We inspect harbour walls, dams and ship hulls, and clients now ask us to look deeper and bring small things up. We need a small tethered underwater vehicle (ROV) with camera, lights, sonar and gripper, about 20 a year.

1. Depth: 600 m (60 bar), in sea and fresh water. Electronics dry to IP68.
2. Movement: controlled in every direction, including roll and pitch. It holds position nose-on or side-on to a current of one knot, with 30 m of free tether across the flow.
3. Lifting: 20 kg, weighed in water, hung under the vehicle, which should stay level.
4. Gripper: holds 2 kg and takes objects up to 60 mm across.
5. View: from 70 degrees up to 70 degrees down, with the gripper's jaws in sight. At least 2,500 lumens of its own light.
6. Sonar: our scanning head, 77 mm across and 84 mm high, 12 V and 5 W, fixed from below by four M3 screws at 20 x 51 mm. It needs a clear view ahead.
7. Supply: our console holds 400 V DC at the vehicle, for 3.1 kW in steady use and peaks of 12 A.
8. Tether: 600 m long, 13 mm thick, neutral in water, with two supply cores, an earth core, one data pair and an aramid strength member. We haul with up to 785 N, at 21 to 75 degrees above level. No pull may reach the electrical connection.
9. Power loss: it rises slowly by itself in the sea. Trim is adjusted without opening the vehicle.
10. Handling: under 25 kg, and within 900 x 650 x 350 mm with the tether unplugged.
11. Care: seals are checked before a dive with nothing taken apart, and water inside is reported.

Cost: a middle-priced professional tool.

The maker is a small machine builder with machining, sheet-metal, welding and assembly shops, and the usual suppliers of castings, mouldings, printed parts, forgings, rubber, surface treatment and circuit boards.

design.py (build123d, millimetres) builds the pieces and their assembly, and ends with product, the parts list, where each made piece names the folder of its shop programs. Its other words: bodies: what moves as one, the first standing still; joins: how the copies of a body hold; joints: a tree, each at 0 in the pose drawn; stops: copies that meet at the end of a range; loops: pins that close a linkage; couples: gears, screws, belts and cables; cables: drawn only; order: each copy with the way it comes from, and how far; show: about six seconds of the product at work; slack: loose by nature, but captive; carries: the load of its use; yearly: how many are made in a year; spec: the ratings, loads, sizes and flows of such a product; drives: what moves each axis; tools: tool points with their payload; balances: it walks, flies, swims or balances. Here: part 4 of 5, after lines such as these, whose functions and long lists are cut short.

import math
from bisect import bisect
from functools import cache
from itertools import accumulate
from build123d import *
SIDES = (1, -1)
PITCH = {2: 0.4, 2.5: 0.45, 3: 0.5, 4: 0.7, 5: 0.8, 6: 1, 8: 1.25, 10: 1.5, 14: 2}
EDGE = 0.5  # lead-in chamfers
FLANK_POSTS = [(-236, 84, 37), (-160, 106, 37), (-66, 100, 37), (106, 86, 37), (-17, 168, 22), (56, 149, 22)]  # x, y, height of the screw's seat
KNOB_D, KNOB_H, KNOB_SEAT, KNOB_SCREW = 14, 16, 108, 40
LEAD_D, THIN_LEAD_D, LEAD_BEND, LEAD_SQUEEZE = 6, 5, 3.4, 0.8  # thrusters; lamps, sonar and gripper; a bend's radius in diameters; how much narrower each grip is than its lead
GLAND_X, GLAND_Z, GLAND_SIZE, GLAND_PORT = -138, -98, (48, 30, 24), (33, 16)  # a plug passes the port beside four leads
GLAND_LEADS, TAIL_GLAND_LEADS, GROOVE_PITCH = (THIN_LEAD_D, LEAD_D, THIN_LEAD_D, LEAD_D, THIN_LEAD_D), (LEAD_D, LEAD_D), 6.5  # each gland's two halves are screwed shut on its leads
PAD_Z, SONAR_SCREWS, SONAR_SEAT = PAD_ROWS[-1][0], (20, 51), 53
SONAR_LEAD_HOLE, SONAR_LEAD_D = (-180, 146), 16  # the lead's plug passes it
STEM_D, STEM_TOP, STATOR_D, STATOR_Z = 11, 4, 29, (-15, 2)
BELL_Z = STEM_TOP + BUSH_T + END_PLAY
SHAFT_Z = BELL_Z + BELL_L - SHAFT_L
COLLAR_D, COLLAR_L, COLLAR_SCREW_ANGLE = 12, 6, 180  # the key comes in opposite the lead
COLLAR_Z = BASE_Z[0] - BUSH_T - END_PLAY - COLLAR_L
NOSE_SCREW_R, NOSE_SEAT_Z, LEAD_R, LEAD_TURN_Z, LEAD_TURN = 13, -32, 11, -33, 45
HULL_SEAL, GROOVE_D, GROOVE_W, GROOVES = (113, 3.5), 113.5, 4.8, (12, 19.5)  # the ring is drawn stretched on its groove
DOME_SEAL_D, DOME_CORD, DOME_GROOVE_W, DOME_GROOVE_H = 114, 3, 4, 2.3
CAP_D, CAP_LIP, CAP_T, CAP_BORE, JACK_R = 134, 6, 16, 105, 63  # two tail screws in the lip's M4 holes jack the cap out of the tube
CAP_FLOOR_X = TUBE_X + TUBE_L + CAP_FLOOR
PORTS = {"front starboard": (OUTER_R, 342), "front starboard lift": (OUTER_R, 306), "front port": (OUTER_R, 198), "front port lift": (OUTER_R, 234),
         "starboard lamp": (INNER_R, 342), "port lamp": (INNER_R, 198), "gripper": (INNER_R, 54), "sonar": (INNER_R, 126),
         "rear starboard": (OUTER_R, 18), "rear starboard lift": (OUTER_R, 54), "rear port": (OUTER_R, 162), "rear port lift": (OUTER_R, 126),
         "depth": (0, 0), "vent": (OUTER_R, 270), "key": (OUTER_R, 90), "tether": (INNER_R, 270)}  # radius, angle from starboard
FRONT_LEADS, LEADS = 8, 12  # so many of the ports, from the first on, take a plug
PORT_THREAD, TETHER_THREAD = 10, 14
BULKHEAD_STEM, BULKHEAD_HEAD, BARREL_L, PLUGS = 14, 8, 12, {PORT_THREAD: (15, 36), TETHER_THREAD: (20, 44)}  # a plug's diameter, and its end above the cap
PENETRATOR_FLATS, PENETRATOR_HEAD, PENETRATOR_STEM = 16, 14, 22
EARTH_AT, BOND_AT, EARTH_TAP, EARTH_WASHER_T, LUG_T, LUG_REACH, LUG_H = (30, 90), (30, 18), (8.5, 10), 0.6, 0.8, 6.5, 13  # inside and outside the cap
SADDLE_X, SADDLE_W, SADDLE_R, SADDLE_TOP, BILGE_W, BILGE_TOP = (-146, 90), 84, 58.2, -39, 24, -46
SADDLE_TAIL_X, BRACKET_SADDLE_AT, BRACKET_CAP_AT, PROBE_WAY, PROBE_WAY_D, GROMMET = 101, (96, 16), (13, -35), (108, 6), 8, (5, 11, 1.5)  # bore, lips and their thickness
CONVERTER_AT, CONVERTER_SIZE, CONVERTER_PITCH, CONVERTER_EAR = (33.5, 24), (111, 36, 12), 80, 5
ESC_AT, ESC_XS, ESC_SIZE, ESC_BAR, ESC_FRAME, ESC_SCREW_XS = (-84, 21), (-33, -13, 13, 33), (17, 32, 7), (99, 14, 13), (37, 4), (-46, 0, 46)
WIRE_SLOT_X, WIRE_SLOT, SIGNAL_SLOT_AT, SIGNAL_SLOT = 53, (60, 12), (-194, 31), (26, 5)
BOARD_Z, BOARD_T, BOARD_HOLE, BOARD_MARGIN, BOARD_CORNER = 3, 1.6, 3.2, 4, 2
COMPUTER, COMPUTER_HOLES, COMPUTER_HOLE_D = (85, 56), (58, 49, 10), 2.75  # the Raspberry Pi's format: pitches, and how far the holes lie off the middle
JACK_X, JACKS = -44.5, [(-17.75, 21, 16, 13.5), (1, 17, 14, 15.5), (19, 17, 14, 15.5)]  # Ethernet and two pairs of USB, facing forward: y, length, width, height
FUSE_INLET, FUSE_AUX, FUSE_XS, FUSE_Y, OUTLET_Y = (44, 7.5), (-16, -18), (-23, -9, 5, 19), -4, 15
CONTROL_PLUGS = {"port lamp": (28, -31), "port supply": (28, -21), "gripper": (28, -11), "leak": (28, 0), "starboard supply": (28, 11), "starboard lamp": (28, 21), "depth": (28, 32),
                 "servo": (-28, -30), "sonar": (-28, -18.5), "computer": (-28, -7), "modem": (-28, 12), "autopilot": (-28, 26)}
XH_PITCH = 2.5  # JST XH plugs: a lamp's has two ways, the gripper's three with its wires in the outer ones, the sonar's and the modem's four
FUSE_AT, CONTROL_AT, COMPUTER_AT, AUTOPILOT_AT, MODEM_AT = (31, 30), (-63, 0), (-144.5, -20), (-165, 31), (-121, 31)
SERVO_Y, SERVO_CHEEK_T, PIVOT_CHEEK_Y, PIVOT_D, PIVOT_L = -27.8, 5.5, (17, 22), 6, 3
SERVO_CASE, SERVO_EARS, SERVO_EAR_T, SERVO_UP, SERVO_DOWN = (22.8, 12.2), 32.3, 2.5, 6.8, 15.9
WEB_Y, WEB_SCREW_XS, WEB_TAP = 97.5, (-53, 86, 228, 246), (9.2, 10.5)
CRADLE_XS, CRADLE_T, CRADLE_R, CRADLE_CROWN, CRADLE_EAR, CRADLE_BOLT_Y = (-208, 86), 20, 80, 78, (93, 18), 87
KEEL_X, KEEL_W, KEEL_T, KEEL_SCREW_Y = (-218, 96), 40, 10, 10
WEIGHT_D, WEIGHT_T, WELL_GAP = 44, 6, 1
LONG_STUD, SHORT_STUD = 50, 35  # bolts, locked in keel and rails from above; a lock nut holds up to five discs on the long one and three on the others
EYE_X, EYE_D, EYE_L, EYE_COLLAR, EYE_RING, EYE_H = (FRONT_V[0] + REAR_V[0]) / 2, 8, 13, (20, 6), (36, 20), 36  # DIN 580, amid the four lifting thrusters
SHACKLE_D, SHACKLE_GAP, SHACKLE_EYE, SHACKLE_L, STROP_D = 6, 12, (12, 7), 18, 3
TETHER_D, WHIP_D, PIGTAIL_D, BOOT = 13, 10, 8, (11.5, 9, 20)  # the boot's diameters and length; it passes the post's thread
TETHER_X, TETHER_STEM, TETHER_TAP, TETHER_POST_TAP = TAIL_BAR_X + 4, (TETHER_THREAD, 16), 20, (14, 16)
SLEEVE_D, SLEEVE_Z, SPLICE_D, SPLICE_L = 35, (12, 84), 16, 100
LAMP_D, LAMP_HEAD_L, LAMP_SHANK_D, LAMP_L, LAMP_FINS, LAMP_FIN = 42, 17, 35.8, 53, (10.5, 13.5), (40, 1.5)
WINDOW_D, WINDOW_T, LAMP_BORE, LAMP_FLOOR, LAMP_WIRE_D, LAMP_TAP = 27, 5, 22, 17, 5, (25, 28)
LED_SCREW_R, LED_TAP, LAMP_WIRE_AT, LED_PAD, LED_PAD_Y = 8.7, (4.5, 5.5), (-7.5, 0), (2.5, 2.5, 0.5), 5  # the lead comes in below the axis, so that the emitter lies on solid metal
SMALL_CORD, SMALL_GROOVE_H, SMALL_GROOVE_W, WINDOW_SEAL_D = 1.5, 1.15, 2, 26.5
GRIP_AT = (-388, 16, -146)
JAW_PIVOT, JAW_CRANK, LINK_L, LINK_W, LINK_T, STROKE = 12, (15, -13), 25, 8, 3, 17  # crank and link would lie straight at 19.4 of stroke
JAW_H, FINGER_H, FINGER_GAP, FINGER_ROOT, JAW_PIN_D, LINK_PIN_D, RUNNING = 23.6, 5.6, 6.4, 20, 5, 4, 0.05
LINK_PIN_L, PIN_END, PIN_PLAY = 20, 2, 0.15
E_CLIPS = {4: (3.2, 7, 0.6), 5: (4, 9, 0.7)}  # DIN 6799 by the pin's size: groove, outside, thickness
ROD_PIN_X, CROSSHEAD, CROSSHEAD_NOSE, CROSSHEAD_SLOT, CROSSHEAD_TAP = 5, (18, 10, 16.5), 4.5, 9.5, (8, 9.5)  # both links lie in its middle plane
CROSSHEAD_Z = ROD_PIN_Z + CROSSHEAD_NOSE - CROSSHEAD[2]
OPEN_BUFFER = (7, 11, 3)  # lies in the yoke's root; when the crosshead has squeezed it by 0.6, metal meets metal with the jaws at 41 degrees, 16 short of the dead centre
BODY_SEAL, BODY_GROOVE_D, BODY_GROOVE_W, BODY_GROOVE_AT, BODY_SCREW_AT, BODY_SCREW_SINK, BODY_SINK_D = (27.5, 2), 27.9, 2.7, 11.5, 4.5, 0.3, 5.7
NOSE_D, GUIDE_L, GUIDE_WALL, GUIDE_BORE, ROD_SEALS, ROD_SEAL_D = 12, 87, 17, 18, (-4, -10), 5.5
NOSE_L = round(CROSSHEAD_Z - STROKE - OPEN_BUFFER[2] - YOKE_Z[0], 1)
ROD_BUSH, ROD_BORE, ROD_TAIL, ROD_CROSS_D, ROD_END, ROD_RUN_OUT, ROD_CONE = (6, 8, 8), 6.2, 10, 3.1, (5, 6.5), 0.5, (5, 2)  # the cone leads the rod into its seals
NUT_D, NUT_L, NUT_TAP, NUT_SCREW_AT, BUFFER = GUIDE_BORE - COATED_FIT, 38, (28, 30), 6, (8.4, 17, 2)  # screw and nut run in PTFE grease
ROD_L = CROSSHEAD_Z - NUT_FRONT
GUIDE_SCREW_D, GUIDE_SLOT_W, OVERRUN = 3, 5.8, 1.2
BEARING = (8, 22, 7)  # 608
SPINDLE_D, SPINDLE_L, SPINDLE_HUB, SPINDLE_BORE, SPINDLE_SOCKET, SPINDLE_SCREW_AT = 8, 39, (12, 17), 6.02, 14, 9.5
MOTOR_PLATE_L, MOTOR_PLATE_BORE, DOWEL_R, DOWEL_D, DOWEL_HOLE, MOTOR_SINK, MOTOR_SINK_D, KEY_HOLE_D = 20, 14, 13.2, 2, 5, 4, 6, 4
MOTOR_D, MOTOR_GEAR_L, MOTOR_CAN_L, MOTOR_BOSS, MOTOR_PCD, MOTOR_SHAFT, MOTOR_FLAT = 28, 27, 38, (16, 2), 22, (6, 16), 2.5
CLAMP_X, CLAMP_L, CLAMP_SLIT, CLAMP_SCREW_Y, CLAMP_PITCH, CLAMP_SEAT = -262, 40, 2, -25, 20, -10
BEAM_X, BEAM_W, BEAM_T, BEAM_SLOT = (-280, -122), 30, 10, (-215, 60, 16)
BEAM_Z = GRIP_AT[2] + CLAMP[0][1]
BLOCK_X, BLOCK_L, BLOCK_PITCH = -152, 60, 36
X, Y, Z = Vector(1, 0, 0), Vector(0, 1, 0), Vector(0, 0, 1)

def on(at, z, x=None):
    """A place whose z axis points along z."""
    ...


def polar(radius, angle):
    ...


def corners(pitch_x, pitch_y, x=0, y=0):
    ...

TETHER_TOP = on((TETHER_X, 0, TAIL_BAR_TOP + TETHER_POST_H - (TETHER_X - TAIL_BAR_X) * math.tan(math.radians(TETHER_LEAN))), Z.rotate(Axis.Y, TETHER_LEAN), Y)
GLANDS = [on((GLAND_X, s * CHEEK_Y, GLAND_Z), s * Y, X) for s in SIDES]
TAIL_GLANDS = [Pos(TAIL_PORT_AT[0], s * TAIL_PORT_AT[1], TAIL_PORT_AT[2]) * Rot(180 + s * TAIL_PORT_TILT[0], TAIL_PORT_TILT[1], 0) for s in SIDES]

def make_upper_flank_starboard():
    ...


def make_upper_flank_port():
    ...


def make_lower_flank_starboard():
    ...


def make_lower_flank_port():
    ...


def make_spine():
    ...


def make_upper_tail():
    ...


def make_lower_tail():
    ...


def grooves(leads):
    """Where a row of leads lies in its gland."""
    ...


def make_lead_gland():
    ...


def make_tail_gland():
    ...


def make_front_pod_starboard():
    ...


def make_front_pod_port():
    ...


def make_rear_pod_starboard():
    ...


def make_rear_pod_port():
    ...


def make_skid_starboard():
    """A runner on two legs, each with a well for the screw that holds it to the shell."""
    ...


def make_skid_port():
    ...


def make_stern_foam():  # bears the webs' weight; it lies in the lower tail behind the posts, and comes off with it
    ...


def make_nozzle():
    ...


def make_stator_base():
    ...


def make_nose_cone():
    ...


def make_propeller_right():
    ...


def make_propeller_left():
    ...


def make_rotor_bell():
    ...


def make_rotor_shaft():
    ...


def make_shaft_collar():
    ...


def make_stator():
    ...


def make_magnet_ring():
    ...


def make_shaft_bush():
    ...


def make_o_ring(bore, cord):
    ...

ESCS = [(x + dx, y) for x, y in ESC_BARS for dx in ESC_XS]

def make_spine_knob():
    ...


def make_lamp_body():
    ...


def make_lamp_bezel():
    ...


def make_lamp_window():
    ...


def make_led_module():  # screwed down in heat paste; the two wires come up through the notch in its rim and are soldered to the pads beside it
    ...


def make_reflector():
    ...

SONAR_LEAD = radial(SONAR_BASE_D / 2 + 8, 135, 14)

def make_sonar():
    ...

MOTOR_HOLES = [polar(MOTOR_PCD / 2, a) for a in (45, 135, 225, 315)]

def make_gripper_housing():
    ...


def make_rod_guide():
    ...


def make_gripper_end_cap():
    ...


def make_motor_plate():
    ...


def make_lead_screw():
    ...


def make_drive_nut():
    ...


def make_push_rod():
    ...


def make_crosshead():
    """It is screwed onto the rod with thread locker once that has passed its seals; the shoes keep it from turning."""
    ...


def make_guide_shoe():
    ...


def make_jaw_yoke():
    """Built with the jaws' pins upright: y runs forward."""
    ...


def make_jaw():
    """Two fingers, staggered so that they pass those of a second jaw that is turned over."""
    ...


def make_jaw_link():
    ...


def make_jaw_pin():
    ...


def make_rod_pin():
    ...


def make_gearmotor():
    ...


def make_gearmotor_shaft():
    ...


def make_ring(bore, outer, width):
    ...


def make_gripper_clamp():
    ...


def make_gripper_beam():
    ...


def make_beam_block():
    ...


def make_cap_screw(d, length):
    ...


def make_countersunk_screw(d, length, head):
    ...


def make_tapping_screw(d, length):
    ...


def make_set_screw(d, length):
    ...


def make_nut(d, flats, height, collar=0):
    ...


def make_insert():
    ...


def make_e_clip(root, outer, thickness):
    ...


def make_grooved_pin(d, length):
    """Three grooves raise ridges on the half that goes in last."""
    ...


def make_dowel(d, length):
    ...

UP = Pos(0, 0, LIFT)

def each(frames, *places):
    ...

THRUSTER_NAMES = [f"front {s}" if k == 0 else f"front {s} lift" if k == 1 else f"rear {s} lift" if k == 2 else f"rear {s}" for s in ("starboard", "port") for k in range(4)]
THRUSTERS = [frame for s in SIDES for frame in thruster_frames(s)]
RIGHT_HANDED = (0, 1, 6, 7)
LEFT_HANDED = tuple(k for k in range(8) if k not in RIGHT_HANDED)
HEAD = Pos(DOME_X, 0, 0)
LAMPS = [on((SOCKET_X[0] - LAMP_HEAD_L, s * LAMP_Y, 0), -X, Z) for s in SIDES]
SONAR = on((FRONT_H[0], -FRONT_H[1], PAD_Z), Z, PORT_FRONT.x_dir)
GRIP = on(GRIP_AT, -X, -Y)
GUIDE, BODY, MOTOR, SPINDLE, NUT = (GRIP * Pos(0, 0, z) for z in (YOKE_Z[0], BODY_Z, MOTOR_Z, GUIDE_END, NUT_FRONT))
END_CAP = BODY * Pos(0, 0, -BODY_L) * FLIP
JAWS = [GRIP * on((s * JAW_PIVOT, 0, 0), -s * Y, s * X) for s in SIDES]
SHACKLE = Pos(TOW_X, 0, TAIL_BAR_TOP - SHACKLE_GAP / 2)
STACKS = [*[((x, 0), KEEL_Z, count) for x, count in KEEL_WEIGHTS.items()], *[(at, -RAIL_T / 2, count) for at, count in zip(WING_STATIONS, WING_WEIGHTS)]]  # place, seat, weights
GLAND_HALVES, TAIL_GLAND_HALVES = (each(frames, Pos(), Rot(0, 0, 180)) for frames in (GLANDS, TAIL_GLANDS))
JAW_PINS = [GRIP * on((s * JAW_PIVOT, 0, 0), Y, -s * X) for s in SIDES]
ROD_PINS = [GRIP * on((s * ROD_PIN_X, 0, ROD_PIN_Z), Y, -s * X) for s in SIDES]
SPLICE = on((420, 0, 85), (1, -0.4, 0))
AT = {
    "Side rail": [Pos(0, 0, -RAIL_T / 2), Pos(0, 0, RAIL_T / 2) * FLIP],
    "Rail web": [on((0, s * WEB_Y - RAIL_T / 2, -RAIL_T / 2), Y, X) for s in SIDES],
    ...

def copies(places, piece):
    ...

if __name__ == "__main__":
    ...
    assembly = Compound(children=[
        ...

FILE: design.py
        UP * make_stern_foam(),  # Stern foam-1

        UP * make_spine(),  # Spine-1
        UP * Pos(CRADLE_XS[1], 0, KNOB_SEAT) * make_spine_knob(),  # Spine knob-1
        UP * make_upper_flank_starboard(),  # Upper flank starboard-1
        UP * make_upper_flank_port(),  # Upper flank port-1
        UP * make_lower_flank_starboard(),  # Lower flank starboard-1
        UP * make_lower_flank_port(),  # Lower flank port-1
        UP * make_upper_tail(),  # Upper tail-1
        UP * make_lower_tail(),  # Lower tail-1
        *copies(AT["Shell insert"], make_insert()),  # Shell insert
        *copies(AT["Back screw"], make_cap_screw(4, 50)),  # Back screw
        *copies(AT["Wing screw"], make_cap_screw(4, 35)),  # Wing screw
        *copies(AT["Tail screw"], make_cap_screw(4, 35)),  # Tail screw
        UP * make_skid_starboard(),  # Skid starboard-1
        UP * make_skid_port(),  # Skid port-1
        *copies(AT["Skid insert"], make_insert()),  # Skid insert
        *copies(AT["Skid screw"], make_cap_screw(4, 16)),  # Skid screw
        *copies(GLAND_HALVES, make_lead_gland()),  # Lead gland
        *copies(TAIL_GLAND_HALVES, make_tail_gland()),  # Tail gland
        *copies(AT["Gland clamp screw"], make_tapping_screw(2.9, 19)),  # Gland clamp screw
        *copies(AT["Lead gland screw"], make_tapping_screw(2.9, 9.5)),  # Lead gland screw
        UP * make_front_pod_starboard(),  # Front pod starboard-1
        UP * make_front_pod_port(),  # Front pod port-1
        UP * make_rear_pod_starboard(),  # Rear pod starboard-1
        UP * make_rear_pod_port(),  # Rear pod port-1
        *copies(AT["Pod insert"], make_insert()),  # Pod insert
        *copies(AT["Pod screw"], make_cap_screw(4, 14)),  # Pod screw

        *copies(THRUSTERS, make_nozzle()),  # Nozzle
        *copies(THRUSTERS, make_stator_base()),  # Stator base
        *copies(THRUSTERS, make_stator()),  # Stator
        *copies(AT["Shaft bush"], make_shaft_bush()),  # Shaft bush
        *copies(THRUSTERS, make_magnet_ring()),  # Magnet ring
        *copies(each(THRUSTERS, Pos(0, 0, BELL_Z)), make_rotor_bell()),  # Rotor bell
        *copies(each(THRUSTERS, Pos(0, 0, SHAFT_Z) * Rot(0, 0, COLLAR_SCREW_ANGLE)), make_rotor_shaft()),  # Rotor shaft
        *copies(each(THRUSTERS, Pos(0, 0, COLLAR_Z) * Rot(0, 0, COLLAR_SCREW_ANGLE)), make_shaft_collar()),  # Shaft collar
        *copies(AT["Collar screw"], make_set_screw(3, 4)),  # Collar screw
        *copies([THRUSTERS[k] for k in RIGHT_HANDED], make_propeller_right()),  # Propeller right
        *copies([THRUSTERS[k] for k in LEFT_HANDED], make_propeller_left()),  # Propeller left
        *copies(AT["Propeller screw"], make_countersunk_screw(3, 8, 6.7)),  # Propeller screw
        *copies(THRUSTERS, make_nose_cone()),  # Nose cone
        *copies(AT["Nose screw"], make_tapping_screw(2.9, 13)),  # Nose screw
        *copies(AT["Arm screw"], make_countersunk_screw(2.5, 10, 4.7)),  # Arm screw
        *copies(AT["Mount screw"], make_tapping_screw(2.9, 9.5)),  # Mount screw

        *copies(LAMPS, make_lamp_body()),  # Lamp body
        *copies(each(LAMPS, Pos(0, 0, -LAMP_FLOOR)), make_led_module()),  # Lamp LED
        *copies(AT["LED screw"], make_cap_screw(2, 5)),  # LED screw
        *copies(each(LAMPS, Pos(0, 0, BOARD_T - LAMP_FLOOR)), make_reflector()),  # Reflector
        *copies(each(LAMPS, Pos(0, 0, -WINDOW_T / 2)), make_o_ring(WINDOW_SEAL_D, SMALL_CORD)),  # Window seal
        *copies(LAMPS, make_lamp_window()),  # Lamp window
        *copies(LAMPS, make_lamp_bezel()),  # Lamp bezel
        *copies(AT["Bezel screw"], make_cap_screw(2.5, 8)),  # Bezel screw
        *copies(AT["Lamp insert"], make_insert()),  # Lamp insert
        *copies(AT["Lamp screw"], make_set_screw(4, 10)),  # Lamp screw
        UP * SONAR * make_sonar(),  # Sonar-1
        *copies(AT["Sonar screw"], make_cap_screw(3, 12)),  # Sonar screw

        UP * Pos(BLOCK_X, 0, BEAM_Z + BEAM_T) * make_beam_block(),  # Beam block-1
        UP * Pos(0, 0, BEAM_Z) * make_gripper_beam(),  # Gripper beam-1
        *copies(AT["Beam screw"], make_cap_screw(5, 45)),  # Beam screw
        UP * Pos(CLAMP_X, *GRIP_AT[1:]) * make_gripper_clamp(),  # Gripper clamp-1
        *copies(AT["Clamp screw"], make_cap_screw(5, 40)),  # Clamp screw
        UP * BODY * make_gripper_housing(),  # Gripper housing-1
        UP * GUIDE * make_rod_guide(),  # Rod guide-1
        UP * END_CAP * make_gripper_end_cap(),  # Gripper end cap-1
        *copies(AT["Housing seal"], make_o_ring(*BODY_SEAL)),  # Housing seal
        *copies(AT["Housing screw"], make_countersunk_screw(2.5, 8, 5.6)),  # Housing screw
        *copies(AT["Rod seal"], make_o_ring(ROD_SEAL_D, SMALL_CORD)),  # Rod seal
        UP * GUIDE * Pos(0, 0, NOSE_L - ROD_BUSH[2]) * make_ring(*ROD_BUSH),  # Rod bush-1
        UP * MOTOR * make_motor_plate(),  # Motor plate-1
        UP * SPINDLE * Pos(0, DOWEL_R, -4) * make_dowel(DOWEL_D, 8),  # Motor plate dowel-1
        UP * MOTOR * make_gearmotor(),  # Gearmotor-1
        UP * MOTOR * make_gearmotor_shaft(),  # Gearmotor shaft-1
        *copies(AT["Motor screw"], make_cap_screw(3, 20)),  # Motor screw
        UP * SPINDLE * make_lead_screw(),  # Lead screw-1
        *copies(AT["Coupling screw"], make_set_screw(3, 3)),  # Coupling screw
        UP * SPINDLE * make_ring(BEARING[0], 12.5, BEARING[2]),  # Thrust bearing inner-1
        UP * SPINDLE * make_ring(13.1, *BEARING[1:]),  # Thrust bearing outer-1
        UP * SPINDLE * Pos(0, 0, BEARING[2]) * make_nut(8, 13, 4),  # Bearing nut-1
        UP * NUT * make_drive_nut(),  # Drive nut-1
        UP * NUT * make_push_rod(),  # Push rod-1
        *copies(AT["Stop buffer"], make_ring(*BUFFER)),  # Stop buffer
        UP * GUIDE * Pos(0, 0, NOSE_L) * make_ring(*OPEN_BUFFER),  # Open buffer-1
        UP * GRIP * Pos(0, 0, CROSSHEAD_Z) * make_crosshead(),  # Crosshead-1
        *copies(AT["Guide shoe"], make_guide_shoe()),  # Guide shoe
        *copies(AT["Guide screw"], make_cap_screw(GUIDE_SCREW_D, 16)),  # Guide screw
        UP * GRIP * on((0, 0, 0), -Y, X) * make_jaw_yoke(),  # Jaw yoke-1
        *copies(AT["Yoke screw"], make_cap_screw(4, 12)),  # Yoke screw
        *copies(JAWS, make_jaw()),  # Jaw
        *copies(AT["Jaw link"], make_jaw_link()),  # Jaw link
        *copies(JAW_PINS, make_jaw_pin()),  # Jaw pin
        *copies(AT["Jaw pin clip"], make_e_clip(*E_CLIPS[JAW_PIN_D])),  # Jaw pin clip
        *copies(AT["Link pin"], make_grooved_pin(LINK_PIN_D, LINK_PIN_L)),  # Link pin
        *copies(ROD_PINS, make_rod_pin()),  # Rod pin
        *copies(AT["Rod pin clip"], make_e_clip(*E_CLIPS[LINK_PIN_D])),  # Rod pin clip
    ])


# ---------------------------------------------------------------- product

def world(place, point=(0, 0, 0)):
    return [round(v, 3) for v in (UP * place * Pos(*point)).position]


def axis(place, way=Z):
    return [round(v, 5) for v in (place * Pos(way)).position - place.position]


def names(piece, numbers):
    return [f"{piece}-{n}" for n in (range(1, numbers + 1) if isinstance(numbers, int) else numbers)]


def share(piece, k, count):
    """The copies that belong to the k-th of several like groups."""
    return names(piece, range(k * count + 1, (k + 1) * count + 1))


def put(what, way=None, travel=30):
    step = {"put": [what] if isinstance(what, str) else list(what)}
    return step if way is None else {**step, "from": list(way), "travel": travel}


def drive_in(what, travel=20, sign=1):
    """Screws, inserts and seals, each along its own axis; those that lie alike go in one step."""
    ways = {}
    for name in what:
        piece, _, n = name.rpartition("-")
        ways.setdefault(tuple(axis(AT[piece][int(n) - 1], sign * Z)), []).append(name)
    return [put(group, way, travel) for way, group in ways.items()]


def every(piece, travel=20):
    return drive_in(names(piece, len(AT[piece])), travel)


def group(name, *steps):
    return {"group": name, "steps": list(steps)}


def propeller(k):
    return f"Propeller right-{RIGHT_HANDED.index(k) + 1}" if k in RIGHT_HANDED else f"Propeller left-{LEFT_HANDED.index(k) + 1}"


def thruster_steps(k):
    n, tail, nose, name = k + 1, axis(THRUSTERS[k]), axis(THRUSTERS[k], -Z), THRUSTER_NAMES[k]
    return [group(f"{name} rotor", put(f"Rotor bell-{n}"), put(f"Rotor shaft-{n}", tail, 50), put(f"Magnet ring-{n}", nose, 60)),
            group(f"{name} thruster", put(f"Stator base-{n}"), put(f"Stator-{n}", tail), *drive_in(share("Shaft bush", k, 2), 10), put(f"@{name} rotor", tail, 50),
                  put(f"Shaft collar-{n}", nose, 15), *drive_in([f"Collar screw-{n}"], 8), put(propeller(k), tail, 40), *drive_in(share("Propeller screw", k, 2), 12),
                  put(f"Nose cone-{n}", nose, 20), *drive_in(share("Nose screw", k, 2), 45), put(f"Nozzle-{n}", tail, 50), *drive_in(share("Arm screw", k, 4), 12))]


def lamp_steps(k):
    n = k + 1
    return group(f"lamp {n}", put(f"Lamp body-{n}"), put(f"Penetrator seal-{n}", X, 10), put(f"Penetrator-{n}", X), put(f"Window seal-{n}", -X, 10), put(f"Lamp LED-{n}", -X),
                 *drive_in(share("LED screw", k, 2), 25), put(f"Reflector-{n}", -X), put(f"Lamp window-{n}", -X, 15), put(f"Lamp bezel-{n}", -X, 10), *drive_in(share("Bezel screw", k, 4), 12))


def gland_steps(piece, k, frame, number):
    """A gland is closed on its leads, pushed up to its port and screwed on."""
    first, second = share(piece, k, 2)
    return [group(f"gland {number + 1}", put(first), put(second, axis(frame, -Y), 10), *drive_in(share("Gland clamp screw", number, 2), 25)),
            put(f"@gland {number + 1}", axis(frame), 10), *drive_in(share("Lead gland screw", number, 2), 35)]


def pod_steps(pod, first, *extra):
    """A pod with its two thrusters, which go in tail cone first."""
    steps = [s for k in (first, first + 1) for s in (put(f"@{THRUSTER_NAMES[k]} thruster", axis(THRUSTERS[k], -Z), 90), *drive_in(share("Mount screw", k, 2), 15))]
    return group(pod.lower(), put(f"{pod}-1"), *extra, *steps)


def shell_steps(piece, inserts):
    return group(piece.lower(), put(f"{piece}-1"), *drive_in(inserts, 12))


def earth_steps(n):
    return [step for piece in ("Earth washer", "Earth terminal", "Earth screw") for step in drive_in([f"{piece}-{n}"], 20)]


def pod_screws(first):
    return drive_in(share("Pod screw", first, 3) + share("Pod screw", first + 2, 3), 20)


POD_INSERT_IN = ["Upper flank {}", "Lower flank {}", "Upper flank {}", "Upper tail", "Lower tail", "Lower flank {}"]
INSERTS = {f"Pod insert-{6 * i + j + 1}": piece.format(side) for i, side in enumerate(("starboard", "port")) for j, piece in enumerate(POD_INSERT_IN)}
INSERTS |= {f"Shell insert-{n + 1}": ("Lower flank starboard", "Lower flank port", "Upper tail")[n // len(FLANK_POSTS)] for n in range(len(AT["Shell insert"]))}
INSERTS |= {f"Skid insert-{n + 1}": ("Lower flank starboard", "Lower flank port")[n // 2] for n in range(len(AT["Skid insert"]))}

# A plug is moulded onto each wet lead once its thruster, lamp or gripper is built; the plugs are threaded through the ports in cheeks and tail and mated while the tail is open.
# The slack is drawn into the shell before the glands are closed. The tether socket is screwed into its post with the pigtail's plug still free
ORDER = [
    *[step for k in range(8) for step in thruster_steps(k)],
    lamp_steps(0), lamp_steps(1),
    pod_steps("Front pod starboard", 0, *drive_in(["Lamp insert-1"], 12), put("@lamp 1", -X, 80), *drive_in(["Lamp screw-1"], 15)),
    pod_steps("Rear pod starboard", 2),
    pod_steps("Front pod port", 4, put("Sonar-1", Z, 10), *every("Sonar screw"), *drive_in(["Lamp insert-2"], 12), put("@lamp 2", -X, 80), *drive_in(["Lamp screw-2"], 15)),
    pod_steps("Rear pod port", 6),
    *[shell_steps(piece, [i for i in INSERTS if INSERTS[i] == piece]) for piece in sorted(set(INSERTS.values()))],

    group("rod", put("Drive nut-1"), *every("Stop buffer", 10), put("Push rod-1", -X, 15)),
    group("spindle", put("Lead screw-1"), put(["Thrust bearing inner-1", "Thrust bearing outer-1"], -X, 45), put("Bearing nut-1", -X, 40)),
    group("gripper motor", put(["Gearmotor-1", "Gearmotor shaft-1"]), put("Motor plate-1", -X), *every("Motor screw", 25)),
    *[group(f"jaw {n}", put(f"Jaw-{n}"), put(f"Jaw link-{n}", X, 20), *drive_in([f"Link pin-{n}"], 25)) for n in (1, 2)],
    group("gripper cap", put("Gripper end cap-1"), put("Housing seal-2", -X, 15), put("Penetrator seal-3", X, 10), put("Penetrator-3", X)),
    group("gripper", put("Rod guide-1"), put("Rod seal-2", -X, 25), put("Rod seal-1", -X, 20), put("Rod bush-1", -X, 12), put("Housing seal-1", X, 80), put("Motor plate dowel-1", X, 10),
          put("@rod", X, 130), *every("Guide screw"), put("@spindle", X, 50), put("@gripper motor", X, 25), *every("Coupling screw"), put("Gripper housing-1", X, 190), put("@gripper cap", X),
          *every("Housing screw", 12), put("Jaw yoke-1", -X, 50), *every("Yoke screw", 70), put("Open buffer-1", -X, 50), put("Crosshead-1", -X, 50), *every("Guide shoe", 15),
          put("@jaw 1", -Y, 60), put("Jaw pin-1", Z, 40), put("@jaw 2", Y, 60), put("Jaw pin-2", Z, 40), put(names("Rod pin", 2), Z, 40),
          *[put(f"{clip}-{n}", axis(place, -X), 25) for clip in ("Jaw pin clip", "Rod pin clip") for n, place in enumerate(AT[clip], 1)]),
    group("clamped gripper", put("@gripper"), put("Gripper clamp-1", X, 190)),

    group("camera", put("Camera cradle-1"), put("Camera-1", X, 30), *every("Camera screw", 10)),
    group("camera head", put("Camera mount-1"), {"put": ["@camera"], "path": [[0, -PIVOT_L, 0], [-40, 0, 0]]}, put(["Servo case-1", "Servo output-1"], -Y, 30), *every("Servo screw", 25)),
    *[group(f"controller bar {k + 1}", put(f"Controller bar-{k + 1}"), put(share("Controller pad", k, 4), -Z, 12)) for k in (0, 1)],
    group("saddle", put("Heat saddle-1"), put("Wedge post-1", Z, 10), *every("Wedge post screw", 25), put("Leak probe-1", -Y, 5), put(names("Saddle pad", 2), -Z, 20), *earth_steps(2),
          put(names("Converter", 2), Z), *every("Converter screw"), put(names("Speed controller", 8), Z), put("@controller bar 1", Z), put("@controller bar 2", Z), *every("Controller bar screw", 25),
          put("Board tray-1", Z, 110), *every("Tray screw", 50)),
    group("electronics", put("Rear cap-1"), put("Hull seal-3", -X), put("Hull seal-4", -X), put([*names("Penetrator seal", range(4, LEADS + 6)), "Pigtail socket seal-1"], X, 10),
          put([*names("Lead socket", LEADS), "Depth sensor-1", "Vent plug-1", "Pigtail socket-1"], X), *earth_steps(1), *earth_steps(3),
          put("Saddle bracket-1", -X), put("Grommet-1", Z, 6), *drive_in(share("Bracket screw", 0, 2)), put("@saddle", -X, 40), *drive_in(share("Bracket screw", 1, 2)),
          *every("Tray ear screw"), put("@camera head", Z, 60), *every("Camera mount screw"),
          put(["Fuse board-1", "Fuse board-2", "Control board-1", "Video computer-1", "Autopilot-1", "Tether modem-1"], Z), *every("Board screw"), *every("Computer screw"),
          put("Wedge-1", -X), put("Wedge washer-1", X, 10), put("Wedge screw-1", X, 35)),
    group("dome", put("Front flange-1"), put("Hull seal-1", X), put("Hull seal-2", X), put("Dome seal-1", -X, 10), put("Dome-1", -X, 10), put("Dome ring-1", -X, 60), *every("Dome screw")),
    group("hull", put("@electronics"), put("Hull tube-1", -X, 430), put("@dome", -X, 80), *every("Hull washer", 10), *every("Hull screw", 15),
          put(f"Penetrator seal-{LEADS + 6}", X, 25), put("Key plug-1", X, 40), put(names("Cradle liner", (1, 2)), Z, 80), put(names("Cradle liner", (3, 4)), -Z, 80)),
    group("tail bar", put("Tail bar-1"), put("Tether post-1", Z, 10), *every("Tether post screw"), put("Tether socket-1", axis(TETHER_TOP), 40), *earth_steps(4)),
    *[group(f"rail {k + 1}", put(f"Side rail-{k + 1}"), put(f"Rail web-{k + 1}", -Z, 10), *drive_in(share("Web screw", k, len(WEB_SCREW_XS))), *drive_in([f"Wing weight screw-{k + 1}"], 40)) for k in (0, 1)],

    put("Keel-1"), *every("Weight screw", 55), *every("Aft weight screw", 40), put(names("Cradle", (3, 4)), Z, 10), *every("Keel screw"), put("Payload eye-1", -Z, 20),
    put("@rail 1", Z, 40), put("@rail 2", Z, 40), put("@tail bar", Z, 10), *every("Tail bar screw"), *every("Anode", 10), *every("Anode screw", 25), put("@hull", Z, 100),
    put(names("Cradle", (1, 2)), Z, 80), put(names("Cradle washer", 4), Z, 10), *every("Cradle bolt", 50), put(names("Cradle washer", range(5, 9)), -Z, 15), *every("Cradle nut", 15),
    put(["Lower foam starboard-1", "Lower foam port-1"], -Z, 100), put(names("Rail foam", 2), Z, 20), put(["Upper foam-1", *names("Arch foam", 2)], Z, 100), put("Spine-1", Z, 50), put("Spine knob-1", Z, 50),
    put(["@lower flank starboard"], -Z, 130), put(["@lower flank port"], -Z, 130), put("@upper flank starboard", Z, 130), put("@upper flank port", Z, 130), *every("Back screw", 110), *every("Wing screw", 60),
    put("@front pod starboard", Y, 120), put("@front pod port", -Y, 120), *pod_screws(0),
    put("Beam block-1", -Z, 50), put("Gripper beam-1", -Z, 10), *every("Beam screw", 60), put("@clamped gripper", -Z, 30), *every("Clamp screw", 45),
    put(["Skid starboard-1", "Skid port-1"], -Z, 40), *every("Skid screw", 125),
    put([*names("Lead plug", FRONT_LEADS), "Pigtail plug-1"], X, 15), put("Stern foam-1", -Z, 60), put("@lower tail", -Z, 110), put(names("Lead plug", range(FRONT_LEADS + 1, LEADS + 1)), X, 15),
    put("Tail foam-1", Z, 100), put("@upper tail", Z, 110), *every("Tail screw", 70), put("@rear pod starboard", Y, 120), put("@rear pod port", -Y, 120), *pod_screws(1),
    *[step for k in (0, 1) for step in gland_steps("Lead gland", k, GLANDS[k], k) + gland_steps("Tail gland", k, TAIL_GLANDS[k], k + 2)],

    *[{"put": [f"Trim weight-{k + 1}"], "path": [[0, 0, KEEL_T + k * WEIGHT_T - LONG_STUD - EDGE], [WEIGHT_D, 0, 0], [0, 0, -30]]} for k in range(STACKS[0][2])],  # over the gripper's penetrator
    *[put(f"Trim weight-{k + 1}", -Z, 50) for k in range(STACKS[0][2], len(AT["Trim weight"]))], *every("Weight nut", 30),
    put("Shackle-1", X), put("Shackle pin-1", Z),
    put("Tether plug-1", axis(TETHER_TOP), 40),
]

GREY, RED, BLACK, STEEL = "#8b8d86 paint", "#b81c26 plastic", "black plastic", "stainless steel"
ALUMINIUM, STAINLESS, NYLON = "aluminium 6061-T6", "stainless steel 316", "PA12"
ANODISED, HARD_ANODISED = "aluminium", "#1b1c1e anodised"
MADE = {
    (NYLON, GREY): ["Spine", "Upper flank starboard", "Upper flank port", "Lower flank starboard", "Lower flank port", "Upper tail", "Lower tail", "Beam block"],
    (NYLON, RED): ["Front pod starboard", "Front pod port", "Rear pod starboard", "Rear pod port", "Camera mount"],
    (NYLON, BLACK): ["Nozzle", "Stator base", "Nose cone", "Propeller right", "Propeller left", "Lead gland", "Tail gland", "Board tray", "Controller bar", "Camera cradle", "Gripper clamp", "Skid starboard", "Skid port"],
    (ALUMINIUM, HARD_ANODISED): ["Hull tube", "Rear cap", "Gripper housing", "Rod guide", "Gripper end cap", "Jaw yoke"],
    (ALUMINIUM, "#9b9c98 anodised"): ["Front flange", "Dome ring", "Gripper beam"],
    (ALUMINIUM, ANODISED): ["Rotor bell", "Lamp body", "Lamp bezel", "Motor plate", "Side rail", "Rail web", "Tail bar", "Keel", "Tether post"],
    (ALUMINIUM, "bare aluminium"): ["Heat saddle", "Saddle bracket", "Wedge post", "Wedge"],
    (STAINLESS, STEEL): ["Rotor shaft", "Shaft collar", "Lead screw", "Push rod", "Crosshead", "Jaw pin", "Rod pin", "Trim weight"],
    ("phosphor bronze", "bronze"): ["Drive nut", "Jaw link"],
    ("acetal (POM)", BLACK): ["Cradle", "Jaw", "Guide shoe"],
    ("rubber EPDM", "black rubber"): ["Cradle liner"],
    ("foam", "#d9c98a foam"): ["Upper foam", "Lower foam starboard", "Lower foam port", "Arch foam", "Rail foam", "Tail foam", "Stern foam"],  # rigid syntactic foam of 400 kg/m3
    ("FR4", "green"): ["Fuse board", "Control board"],
}
# Screws and nuts of the rotors and the gripper go in with medium threadlocker, the weights' bolts with a strong one; the other wet ones with paste against galvanic corrosion
FASTENERS = {
    "Dome screw": "ISO4762 M4x16", "Hull screw": "ISO7380 M3x10", "Wedge post screw": "ISO4762 M4x16", "Wedge screw": "ISO4762 M5x30", "Wedge washer": "ISO7089 M5",
    "Tray screw": "ISO4762 M4x12", "Tray ear screw": "ISO4762 M4x10", "Converter screw": "ISO4762 M3x12", "Controller bar screw": "ISO4762 M3x20", "Board screw": "TAPPING 2.9x9.5",
    "Computer screw": "TAPPING 2.2x9.5", "Camera mount screw": "TAPPING 2.9x13", "LED screw": "ISO4762 M2x5", "Anode screw": "ISO4762 M5x20",
    "Cradle bolt": "ISO4762 M5x45", "Cradle nut": "ISO7040 M5", "Cradle washer": "ISO7089 M5", "Keel screw": "ISO4762 M5x20", "Web screw": "ISO4762 M4x16", "Bracket screw": "ISO4762 M4x10",
    "Weight screw": f"ISO4017 M5x{LONG_STUD}", "Aft weight screw": f"ISO4017 M5x{SHORT_STUD}", "Wing weight screw": f"ISO4017 M5x{SHORT_STUD}", "Weight nut": "ISO7040 M5", "Gland clamp screw": "TAPPING 2.9x19",
    "Tail bar screw": "ISO4762 M5x16", "Tether post screw": "ISO4762 M5x20", "Back screw": "ISO4762 M4x50", "Wing screw": "ISO4762 M4x35", "Tail screw": "ISO4762 M4x35",
    "Lead gland screw": "TAPPING 2.9x9.5", "Pod screw": "ISO4762 M4x14", "Collar screw": "ISO4026 M3x4", "Propeller screw": "ISO10642 M3x8", "Nose screw": "TAPPING 2.9x13",
    "Mount screw": "TAPPING 2.9x9.5", "Bezel screw": "ISO4762 M2.5x8", "Lamp screw": "ISO4026 M4x10", "Sonar screw": "ISO4762 M3x12", "Beam screw": "ISO4762 M5x45",
    "Clamp screw": "ISO4762 M5x40", "Housing screw": "ISO10642 M2.5x8", "Motor plate dowel": "ISO2338 2x8", "Motor screw": "ISO4762 M3x20", "Coupling screw": "ISO4026 M3x3",
    "Bearing nut": "ISO4035 M8", "Guide screw": "ISO4762 M3x16", "Yoke screw": "ISO4762 M4x12", "Jaw pin clip": "DIN6799 4", "Rod pin clip": "DIN6799 3.2", "Earth screw": "ISO4762 M4x8",
    "Skid screw": "ISO4762 M4x16",
}
O_RINGS = {"Dome seal": (DOME_SEAL_D, DOME_CORD), "Hull seal": HULL_SEAL, "Penetrator seal": (PORT_THREAD + 1, SMALL_CORD), "Pigtail socket seal": (TETHER_THREAD + 1, SMALL_CORD),
           "Window seal": (WINDOW_SEAL_D, SMALL_CORD), "Housing seal": BODY_SEAL, "Rod seal": (ROD_SEAL_D, SMALL_CORD)}


def thread(male, d, start, end, pitch=None):
    return {"male": male, "d": d, "pitch": pitch or PITCH[d], "from": list(start), "to": list(end)}


def stem(d, length, pitch=None):
    return [thread(True, d, (0, 0, 0), (0, 0, -length), pitch)]


def unit(name, material, finish, grams, threads=None):
    return {"bought": name, "material": material, "finish": finish, "grams": grams, **({"threads": threads} if threads else {})}


GEARMOTOR = "planetary gear motor 28 mm, 24 V, 14:1, 450 rpm, 0.18 N m, 0.6 A"
THRUSTER_MOTOR = "frameless brushless outrunner motor 35 mm, 9 slots, 12 poles, potted, with lead, 24 V 15 A 350 W"
SERVO_NAME = "hobby servo micro 13 g, metal gears, 21-tooth spline, 0.18 N m"
CONNECTOR = "underwater connector with locking sleeve, 6 contacts, 600 V 15 A, 600 m, in-line receptacle on an M14 stem and plug, each overmoulded onto its cable"
PIGTAIL_CONNECTOR = "small underwater connector with screwed locking sleeve, 6 contacts, 600 V 15 A, 600 m, M14 bulkhead socket and moulded plug"
LEAD_CONNECTOR = "small underwater connector with screwed locking sleeve, 3 contacts of 25 A or up to 6 of 5 A, 600 m, M10 bulkhead socket and moulded plug"
SHACKLE_NAME = "D-shackle 6 mm with screw pin, A4, working load 250 kg"
SHACKLE_THREAD = [(0, 0, -SHACKLE_GAP / 2 - depth) for depth in (0, SHACKLE_EYE[1])]
PORT_STEM = stem(PORT_THREAD, BULKHEAD_STEM)
BOUGHT = {
    "Dome": unit("optical dome port 120 x 8, flanged, cast acrylic, 600 m", "acrylic", "clear", 203),
    "Penetrator": unit("potted cable penetrator M10, 6 mm lead", ALUMINIUM, HARD_ANODISED, 9, stem(PORT_THREAD, PENETRATOR_STEM)),
    "Lead socket": unit(LEAD_CONNECTOR, ALUMINIUM, HARD_ANODISED, 10, PORT_STEM),
    "Lead plug": unit(LEAD_CONNECTOR, "acetal and chloroprene", "black rubber", 6),
    "Pigtail socket": unit(PIGTAIL_CONNECTOR, ALUMINIUM, HARD_ANODISED, 21, stem(TETHER_THREAD, BULKHEAD_STEM)),
    "Pigtail plug": unit(PIGTAIL_CONNECTOR, "acetal and chloroprene", "black rubber", 13),
    "Depth sensor": unit("depth and temperature sensor 100 bar, I2C, M10 bulkhead", STAINLESS, STEEL, 18, PORT_STEM),
    "Vent plug": unit("vacuum test and vent plug M10", ALUMINIUM, "#b81c26 anodised", 9, PORT_STEM),
    "Key plug": unit("blanking plug M10", ALUMINIUM, HARD_ANODISED, 7, PORT_STEM),
    "Hull washer": unit("serrated lock washer DIN 6798 A, M3", STAINLESS, STEEL, 0.06),
    "Anode": unit("sacrificial disc anode 32 x 12, aluminium-zinc-indium, 5.5 hole", "aluminium", "aluminium", 26),
    "Payload eye": unit("eye bolt DIN580 M8, 140 kg, stainless A4", STAINLESS, STEEL, 47, stem(EYE_D, EYE_L)),
    "Shackle": unit(SHACKLE_NAME, STAINLESS, STEEL, 22, [thread(False, SHACKLE_D, *SHACKLE_THREAD)]),
    "Shackle pin": unit(SHACKLE_NAME, STAINLESS, STEEL, 8, [thread(True, SHACKLE_D, *SHACKLE_THREAD)]),
    "Earth terminal": unit("bare ring terminal 1.5 to 2.5 mm2, M4, bent 90 degrees", "copper", "tin", 1.2),
    "Earth washer": unit("serrated lock washer DIN 6798 A, M4", STAINLESS, STEEL, 0.15),
    "Saddle pad": unit("self-adhesive thermal gap pad 1 mm, 3 W/mK, with slip film, strip 232 x 33", "silicone", "grey rubber", 21),
    "Controller pad": unit("self-adhesive silicone foam pad 14 x 14 x 3", "silicone foam", "grey rubber", 0.3),
    "Converter": unit("isolated DC-DC converter, 300 to 600 V in, 24 V 88 A out, 2.1 kW, chassis mount, screw terminals", "aluminium and epoxy", "aluminium", 175),
    "Speed controller": unit("sensorless brushless speed controller 30 A, 34 V, reversible, on a heat spreader", "FR4 and aluminium", "blue plastic", 16),
    "Video computer": unit("single-board computer 85 x 56, 5 V 2 A, with video encoder", "FR4", "green", 55),
    "Autopilot": unit("autopilot module with inertial unit and compass, 8 PWM outputs, 5 V", "FR4", BLACK, 14),
    "Tether modem": unit("two-wire Ethernet modem 80 Mbit/s, 12 V", "FR4", "blue plastic", 22),
    "Leak probe": unit("self-adhesive leak probe 20 x 8", "FR4", "green", 1),
    "Servo case": unit(SERVO_NAME, "pa6, glass-filled", BLACK, 12.7),
    "Servo output": unit(SERVO_NAME, "brass", "brass", 0.7),
    "Servo screw": unit("pan-head thread-forming screw 2 x 8, A4", STAINLESS, STEEL, 0.25, stem(2, 8, -0.9)),
    "Camera screw": unit("pan-head thread-forming screw 2 x 6, A4", STAINLESS, STEEL, 0.2, stem(2, 6, -0.9)),
    "Camera": unit("low-light board camera 1080p, 32 x 32, M12 lens, USB 5 V", "FR4 and glass", BLACK, 17),
    "Tether socket": unit(CONNECTOR, STAINLESS, STEEL, 75, stem(*TETHER_STEM)),
    "Tether plug": unit(CONNECTOR, "acetal and chloroprene", RED, 80),
    "Spine knob": unit("knob screw M5 x 40, head 14 x 16", "PA6 on stainless steel", BLACK, 9, stem(5, KNOB_SCREW)),
    "Stator": unit(THRUSTER_MOTOR, "electrical steel, copper and epoxy", "dark green plastic", 58),
    "Magnet ring": unit(THRUSTER_MOTOR, "steel with neodymium magnets", "nickel", 33),
    "Shaft bush": unit("flanged plain bush 5 x 7 x 5, flange 11, for use under water, takes up 0.1% of it", "PPS with PTFE", "dark grey plastic", 0.27),
    "Rod bush": unit("plain sleeve bush 6 x 8 x 8, for use under water, takes up 0.1% of it", "PPS with PTFE", "dark grey plastic", 0.28),
    "Stop buffer": unit("self-adhesive rubber washer 8.4 x 17 x 2", "rubber NBR", "black rubber", 0.4),
    "Grommet": unit("rubber grommet, bore 5, for a hole of 8 in a wall of 3", "rubber EPDM", "black rubber", 0.4),
    "Open buffer": unit("polyurethane buffer washer 7 x 11 x 3, 90 Shore A", "rubber PU", "black rubber", 0.2),
    "Arm screw": unit("countersunk thread-forming screw 2.5 x 10, A4", STAINLESS, STEEL, 0.4, [thread(True, 2.5, (0, 0, -1.2), (0, 0, -10), -1.1)]),
    "Lamp LED": unit("LED lamp module 24 V 15 W 1500 lm, dimmable, with driver, wire notch and solder pads", "aluminium", "white plastic", 3),
    "Reflector": unit("LED reflector 21.6 mm", "PC", "chrome", 1),
    "Lamp window": unit("toughened borosilicate window 27 x 5", "glass", "clear", 6.4),
    "Sonar": unit("scanning imaging sonar 750 kHz, 77 x 84, 12 V 5 W, USB", "aluminium and polyurethane", BLACK, 510, [thread(False, 3, (x, y, 0), (x, y, 7)) for x, y in corners(*SONAR_SCREWS)]),
    "Gearmotor": unit(GEARMOTOR, "steel and zinc", "steel", 155, [thread(False, 3, (x, y, 0), (x, y, -5)) for x, y in MOTOR_HOLES]),
    "Gearmotor shaft": unit(GEARMOTOR, "steel C45", "steel", 5),
    "Link pin": unit("grooved pin 4 x 20, half-length grooves, ISO 8741, A4", STAINLESS, STEEL, 2),
    "Thrust bearing inner": {"bought": "BEARING 608"},
    "Thrust bearing outer": {"bought": "BEARING 608"},
    **{name: {"bought": "INSERT M4x8"} for name in ("Shell insert", "Pod insert", "Lamp insert", "Skid insert")},
    **{name: {"bought": size, "material": STAINLESS, "finish": STEEL} for name, size in FASTENERS.items()},
    **{name: {"bought": f"ORING {bore:g}x{cord:g}", "material": "rubber NBR"} for name, (bore, cord) in O_RINGS.items()},
}
PIECES = {name: {"folder": name.lower().replace(" ", "_"), "material": material, "finish": finish} for (material, finish), made in MADE.items() for name in made} | BOUGHT
PIECES["Lead screw"]["threads"] = [thread(True, SPINDLE_D, (0, 0, BEARING[2]), (0, 0, SPINDLE_L))]
PIECES["Drive nut"]["threads"] = [thread(False, SPINDLE_D, (0, 0, -NUT_L), (0, 0, NUT_TAP[0] - NUT_L))]
PIECES["Push rod"]["threads"] = [thread(True, ROD_END[0], (0, 0, ROD_L + ROD_RUN_OUT), (0, 0, ROD_L + ROD_END[1]))]
PIECES["Crosshead"]["threads"] = [thread(False, ROD_END[0], (0, 0, 0), (0, 0, CROSSHEAD_TAP[0]))]

TOW_ANGLES = (21, 75)  # above the level: towed, and hauled free
SPINDLE_TURN = 360 * STROKE / PITCH[SPINDLE_D]


def cable(d, finish, *way, first="vehicle", bend=LEAD_BEND):
    """A lead along straight runs, with its corners rounded to so many diameters."""
    way = [Vector(p) for p in way]
    runs = [(b - a).normalized() for a, b in zip(way, way[1:])]
    stops = [(way[0], runs[0])]
    for corner, before, after in zip(way[1:], runs, runs[1:]):
        back = bend * d * math.tan(math.radians(before.get_angle(after) / 2))
        stops += [(corner - before * back, before), (corner + after * back, after)]
    stops.append((way[-1], runs[-1]))
    return {"d": d, "finish": finish, "through": [["vehicle" if k else first, world(Pos(p)), [round(v, 3) for v in run]] for k, (p, run) in enumerate(stops)]}


def spots(place, *points):
    return [(place * Pos(*p)).position for p in points]


def port(name, x):
    return x, *polar(*PORTS[name])


STEM_X, PLUG_X = CAP_FLOOR_X + CAP_T - BULKHEAD_STEM, CAP_FLOOR_X + CAP_T + PLUGS[PORT_THREAD][1]
BOARD_TOP, CONVERTER_END, ESC_TOP = BOARD_Z + BOARD_T, CONVERTER_AT[0] + CONVERTER_SIZE[0] / 2, SADDLE_TOP + ESC_SIZE[2]
LOW_LANE, PLUG_Z, POWER_PLUG_Z = -14, BOARD_TOP + 7, BOARD_TOP + 12
LANE_R = CRADLE_R + 6
LANES = {"gripper": (44, (195, 53, -23), 189), "front {} lift": (49, (213, 65, -56), 188), "{} lamp": (54, (183, 39, -44), 196), "front {}": (59, (184, 45, -58), 205),
         "sonar": (64, (201, 24, -39), 195)}  # from the gland's rear groove on: angle under the hull, corner in the tail, x of the turn into the plug
TAIL_LANES = [(33, (187, 43, 0), 202), (25, (195, 61, -12), 193)]  # the same for the two rear leads, after so much straight run inside their gland
SIDE_NAMES = {1: "starboard", -1: "port"}
LAMP_JACKET_Z = LAMP_TAP[1] - LAMP_L


def to_cap(lane, side, outside_y):
    """In through a cheek's gland, aft under the hull and round to its plug on the rear cap."""
    (angle, corner, turn_x), x = LANES[lane], GLAND_X - grooves(GLAND_LEADS)[list(LANES).index(lane)]
    (y, z), name = polar(LANE_R, -angle), lane.format(SIDE_NAMES[side])
    way = [(x, outside_y, GLAND_Z), (x, y - 6, GLAND_Z), (-80, y, z), (106, y, z), corner]
    return [*[(x, side * y, z) for x, y, z in way], port(name, turn_x), port(name, PLUG_X)]


def thruster_lead(k):
    side, out = (1, -1)[k // 4], (44, 21, 28, 30)[k % 4]
    start = spots(THRUSTERS[k], (LEAD_R, 0, STATOR_Z[0]), (LEAD_R, 0, LEAD_TURN_Z), (LEAD_R + out, 0, LEAD_TURN_Z - out))
    if k % 4 < 2:
        return cable(LEAD_D, "black rubber", *start, *to_cap(("front {}", "front {} lift")[k % 4], side, 136))
    across, (straight, (x, y, z), turn_x) = grooves(TAIL_GLAND_LEADS)[k % 2], TAIL_LANES[k % 2]
    gland = spots(TAIL_GLANDS[k // 4], (across, 0, (53, 40)[k % 2]), (across, 0, -straight))
    return cable(LEAD_D, "black rubber", *start, *[(212, side * 165, -52)] * (k % 2), *gland, (x, side * y, z), port(THRUSTER_NAMES[k], turn_x), port(THRUSTER_NAMES[k], PLUG_X))


def lamp_wires(lamp):
    """From the end of the lead's jacket, through the LED's notch and over onto its pads."""
    x, top = LAMP_WIRE_AT[0], BOARD_T + LED_PAD[2] + 0.5 - LAMP_FLOOR
    return [cable(1, f"{colour} plastic", *spots(lamp, (x, 0.6 * s, LAMP_JACKET_Z), (x, 0.6 * s, top), (x, LED_PAD_Y * s, top))) for colour, s in zip(("black", "red"), SIDES)]


def into_controller(k, dx, dy, lane):
    """Along the hull under the tray, and down onto an end of the k-th speed controller."""
    (x, y), side = ESCS[k], (1, -1)[k // 4]
    return [(x + dx, y + side * dy, z) for z in (lane, ESC_TOP)]


def phase_lead(k):
    name, side = THRUSTER_NAMES[k], (1, -1)[k // 4]
    lane_y, turn_x, under = [(49, 100, []), (34, 112, [(97, 33)]), (39, 104, [(102, 19)]), (44, 106, [(106, 44)])][k % 4]
    lane = [(x, side * y, LOW_LANE) for x, y in [*under, (70, lane_y), (ESCS[k][0] + 30, lane_y)]]
    return cable(4, "blue rubber", port(name, STEM_X), port(name, turn_x), *lane, *into_controller(k, 0, 12.5, LOW_LANE))


def on_fuse_board(side, x, y, z):
    return FUSE_AT[0] + x, side * FUSE_AT[1] + y, z


def supply_lead(k):
    side, top = (1, -1)[k // 4], 33
    plug = [on_fuse_board(side, FUSE_XS[k % 4], OUTLET_Y, z) for z in (POWER_PLUG_Z, top)]
    slot_x, y, z = plug[0][0] + 25 - 2.2 * side, side * (9 + 4.5 * (k % 2)), -12 - 5 * (k % 4 // 2)
    return cable(4, "red rubber", *plug, (slot_x, 0, top), (slot_x, 0, z), (6, y, z), (-36, y, z), *into_controller(k, 0, -12.5, z))


def bus_lead(side, pole):
    y, low, (x, end_y, high) = side * CONVERTER_AT[1] + 6 * pole, SADDLE_TOP + CONVERTER_SIZE[2] / 2, on_fuse_board(side, FUSE_INLET[0], pole * FUSE_INLET[1], 13)
    return cable(6, ("black rubber", "red rubber")[pole > 0], (CONVERTER_END, y, low), (110, 0.8 * y, low), (110, 0.8 * y, high), (x, end_y, high))


def signal_lead(k):
    side, (slot_x, slot_y) = (1, -1)[k // 4], SIGNAL_SLOT_AT
    x, y = AUTOPILOT_AT[0] - 14, slot_y + 9 - 2.5 * k
    return cable(2, "white plastic", (x, y, BOARD_TOP + 6), (x, y, 20), (slot_x, y, 20), (slot_x, y, -21), (-155, side * (1.5 + 2.2 * (k % 4)), -21), *into_controller(k, -5, -12.5, -21))


def into_control(name, lane=26):
    x, y = CONTROL_PLUGS[name]
    return [(CONTROL_AT[0] + x, CONTROL_AT[1] + y, z) for z in (lane, PLUG_Z)]


def over_the_boards(name, y, z):
    """From a socket in the rear cap up to a lane that keeps clear of the wedge and its key."""
    return [port(name, STEM_X), port(name, 102), (92, y, z), (0, y, z)]


def down_onto(at, dx, dy, height, lane=30):
    return [(at[0] + dx, at[1] + dy, z) for z in (lane, BOARD_TOP + height)]


def into_jack(n, z, lane):
    """Down in front of the computer, and straight into its n-th jack."""
    x, y = COMPUTER_AT[0] + JACK_X, COMPUTER_AT[1] + JACKS[n][0]
    return [(x - 34, 0.8 * y, lane), (x - 34, y, BOARD_TOP + z), (x, y, BOARD_TOP + z)]


def into_terminal(n, out):
    return spots(AT["Earth terminal"][n - 1], (LUG_REACH, 0, LUG_H + out), (LUG_REACH, 0, LUG_H - 4))


WHIP = [*spots(TETHER_TOP, (0, 0, SLEEVE_Z[1] + 12), (0, 0, SLEEVE_Z[1] + 55)), (260, -70, 200), (300, -110, 180)]  # its bight keeps it slack whichever way the tether pulls
SPLICE_IN, SPLICE_OUT = spots(SPLICE, (0, 0, -50), (0, 0, 0)), spots(SPLICE, (0, 0, SPLICE_L), (0, 0, SPLICE_L + 70))
STROP_ENDS = [SPLICE_IN[1] + Vector(0, s * 2, -6) for s in SIDES]
STROP_BIGHT = spots(SHACKLE, *[(x, y, z) for x, y, z in ((45, 11, 6), (SHACKLE_L + 1, 11, 0), (SHACKLE_L + 1, -11, 0), (45, -11, 6))])
SERVO_LEAD = [*spots(HEAD, (12, -38, SERVO_CASE[1] / 2), (12, -38, 16), (20, -22, 20)), (-228, -22, 22), (-190, -27, 28), *into_control("servo", 28)]
CAMERA_LEAD = [*spots(HEAD, (15, 0, 2.5), (15, 0, 28), (39, 20, 28), (39, 20, BOARD_TOP + 4)), *into_jack(2, 4, 28)[1:]]  # its loop behind the mount's ring pays out for the whole tilt
GRIPPER_LEAD = spots(MOTOR, (0, 0, -MOTOR_GEAR_L - MOTOR_CAN_L - 2), (0, 0, -142))
TETHER_IN = [port("tether", STEM_X), port("tether", 100)]

# Rails. The console on the surface holds 400 V at the vehicle: it gives up to 580 V and 12 A into 600 m of 1.5 mm2 cores (16 ohms), through its fuse, breaker and residual-current monitor.
# Its stop button opens the contactor that feeds the tether, and so cuts all drives.
# The tether floats: three cores, a pair and aramid (72 g/m) in a jacket of foamed polyethylene (55 g/m) displace 133 g/m of fresh water and 136 of sea water
#   400 V, 7.8 A at rated and 10.8 A at peak thrust  tether, whip, pigtail and two twin leads to the two converters; a twisted pair goes to the modem
#   Earth  the tether's core to its own screws in the rear cap and the saddle; the hull screws' washers to tube and flange; a strap from the cap to the tether post, socket and frame
#   24 V 2 x 88 A  each converter by two 10 mm2 leads to the M5 terminals of its fuse board; four 25 A fuses and XT30 leads to four speed controllers; a lead joins the two 0 V rails
#   Braking  a chopper on each fuse board turns the thrusters' energy (5 J from four at full speed) into heat in 0.75 ohms from 26.8 V on; the autopilot ramps each throttle over 0.1 s
#   24 V 4 A  from both fuse boards, each behind a 7 A fuse, through a 5 A fuse and a diode each to the control board: either converter keeps video and control alive
#   12 V 1 A  control board to sonar and modem;  5 V 3 A  control board to computer, autopilot and servo; the camera is fed by USB
# Thrusters, 15 A rated and 21 A peak: speed controller 30 A, three 16 AWG phases to the socket, 6 mm lead to the stator; PWM and ground as a pair from the autopilot; no encoder or brake
# Gripper motor, 0.6 A: an H-bridge on the control board, whose shunt the controller reads. It cuts off at 1.2 A (0.39 N m) on the work or a buffer, and starts with up to 1.5 A (0.5 N m); 5 mm lead
# Lamps, 0.63 A each: MOSFET on the control board, 5 mm leads. Tilt servo: PWM from the control board
# Depth sensor and leak probe: inputs of the control board, which the autopilot reads by a serial lead. Sonar, camera and autopilot: USB to the computer, which reaches the modem by Ethernet
# A lead with several cores, and a twisted pair of wires, is one cable here, and the plugs inside the hull are left out
CABLES = [
    cable(TETHER_D, "#c9d62e plastic", *SPLICE_OUT, *[(x, y, SPLICE.position.Z) for x, y in ((595, -250), (490, -430), (360, -535), (180, -545), (60, -590))], bend=7),
    cable(SPLICE_D, STEEL, SPLICE_IN[1], SPLICE_OUT[0]),  # the tether comes with this rigid sleeve, in which its aramid and the strop's ends are potted and its whip is spliced on
    cable(WHIP_D, "black rubber", *WHIP, *SPLICE_IN, bend=3.1),
    cable(STROP_D, "blackened steel", STROP_ENDS[0], *STROP_BIGHT, STROP_ENDS[1]),  # wire rope; it comes taut while the whip is still slack
    cable(PIGTAIL_D, "black rubber", *spots(TETHER_TOP, (0, 0, -TETHER_STEM[1] - BOOT[2]), (0, 0, -63)), port("tether", CAP_FLOOR_X + CAP_T + PLUGS[TETHER_THREAD][1]), bend=3.1),
    cable(3, "#9fc92e plastic", *into_terminal(3, 20)[::-1], *into_terminal(4, 20)),
    *[thruster_lead(k) for k in range(8)],
    cable(THIN_LEAD_D, "black rubber", *spots(LAMPS[0], (*LAMP_WIRE_AT, LAMP_JACKET_Z), (*LAMP_WIRE_AT, -95)), (-200, 235, -55), *to_cap("{} lamp", 1, 150)),
    cable(THIN_LEAD_D, "black rubber", *spots(LAMPS[1], (*LAMP_WIRE_AT, LAMP_JACKET_Z), (*LAMP_WIRE_AT, -100)), (-205, -258, -14), (-186, -278, -24), (-160, -274, -33), (-140, -248, -42), (-134, -215, -60),
          *to_cap("{} lamp", -1, 165)),
    *[wire for lamp in LAMPS for wire in lamp_wires(lamp)],
    cable(THIN_LEAD_D, "black rubber", *spots(SONAR * SONAR_LEAD, (0, 0, 0), (0, 0, 28)), *[(SONAR_LEAD_HOLE[0], -SONAR_LEAD_HOLE[1], z) for z in (32, -50)], *to_cap("sonar", -1, 138)),
    cable(THIN_LEAD_D, "black rubber", *GRIPPER_LEAD, (-85, -70, -135), (-95, -150, -118), *to_cap("gripper", -1, 150)),
    *[cable(3, "orange plastic", *TETHER_IN, (86, s * 5, -15), *[(CONVERTER_AT[0] + 25, s * CONVERTER_AT[1], z) for z in (-15, SADDLE_TOP + CONVERTER_SIZE[2])]) for s in SIDES],
    cable(2.5, "#9fc92e plastic", port("tether", STEM_X), port("tether", 95), (95, 6, 0), *into_terminal(1, 11)),
    cable(2.5, "#9fc92e plastic", port("tether", STEM_X), port("tether", 108), *into_terminal(2, 12)),
    *[bus_lead(side, pole) for side in SIDES for pole in SIDES],
    cable(3, "black rubber", *[on_fuse_board(side, FUSE_INLET[0], -FUSE_INLET[1], z) for side, z in ((1, 13), (1, 25), (-1, 25), (-1, 13))]),
    *[lead(k) for lead in (supply_lead, phase_lead, signal_lead) for k in range(8)],
    *[cable(3, "red rubber", *[on_fuse_board(s, *FUSE_AUX, z) for z in (PLUG_Z, 27)], *into_control(f"{SIDE_NAMES[s]} supply", 27)) for s in SIDES],
    *[cable(1.6, f"{colour} plastic", *[Vector(p) + Y * XH_PITCH / 2 * s for p in over_the_boards(name, y, z)], *[Vector(p) + Y * XH_PITCH * (ways - 1) / 2 * s for p in into_control(name, z)])
      for name, y, z, ways in (("gripper", -11, 30, 3), ("port lamp", -31, 38, 2), ("starboard lamp", 21, 38, 2)) for colour, s in zip(("black", "red"), SIDES)],
    cable(2, "grey plastic", *over_the_boards("depth", 28, 38), *into_control("depth", 38)),
    cable(1.5, "grey plastic", *[(x, BILGE_W / 2 - 1.5, BILGE_TOP - 6) for x in (SADDLE_X[1], 94)], (99, PROBE_WAY[1], -49), (*PROBE_WAY, -49), (*PROBE_WAY, 28), (-33, 8, 28), *into_control("leak", 24)),
    cable(3, "grey plastic", *over_the_boards("sonar", -18, 40), *into_jack(1, 11.5, 40)),
    cable(2, "red rubber", *over_the_boards("sonar", -21, 37), *into_control("sonar", 37)),
    cable(2.5, "grey plastic", *over_the_boards("tether", 17, 40), *down_onto(MODEM_AT, -12, -6, 9, 40)),
    cable(2.5, "red rubber", *into_control("modem", 28)[::-1], *down_onto(MODEM_AT, -4, 2, 3, 28)),
    cable(3, "red rubber", *into_control("computer", 25)[::-1], *down_onto(COMPUTER_AT, 32, -COMPUTER_HOLES[1] / 2, 8.5, 25)),
    cable(2.5, "grey plastic", *into_control("autopilot", 32)[::-1], *down_onto(AUTOPILOT_AT, 14, 0, 6, 32)),
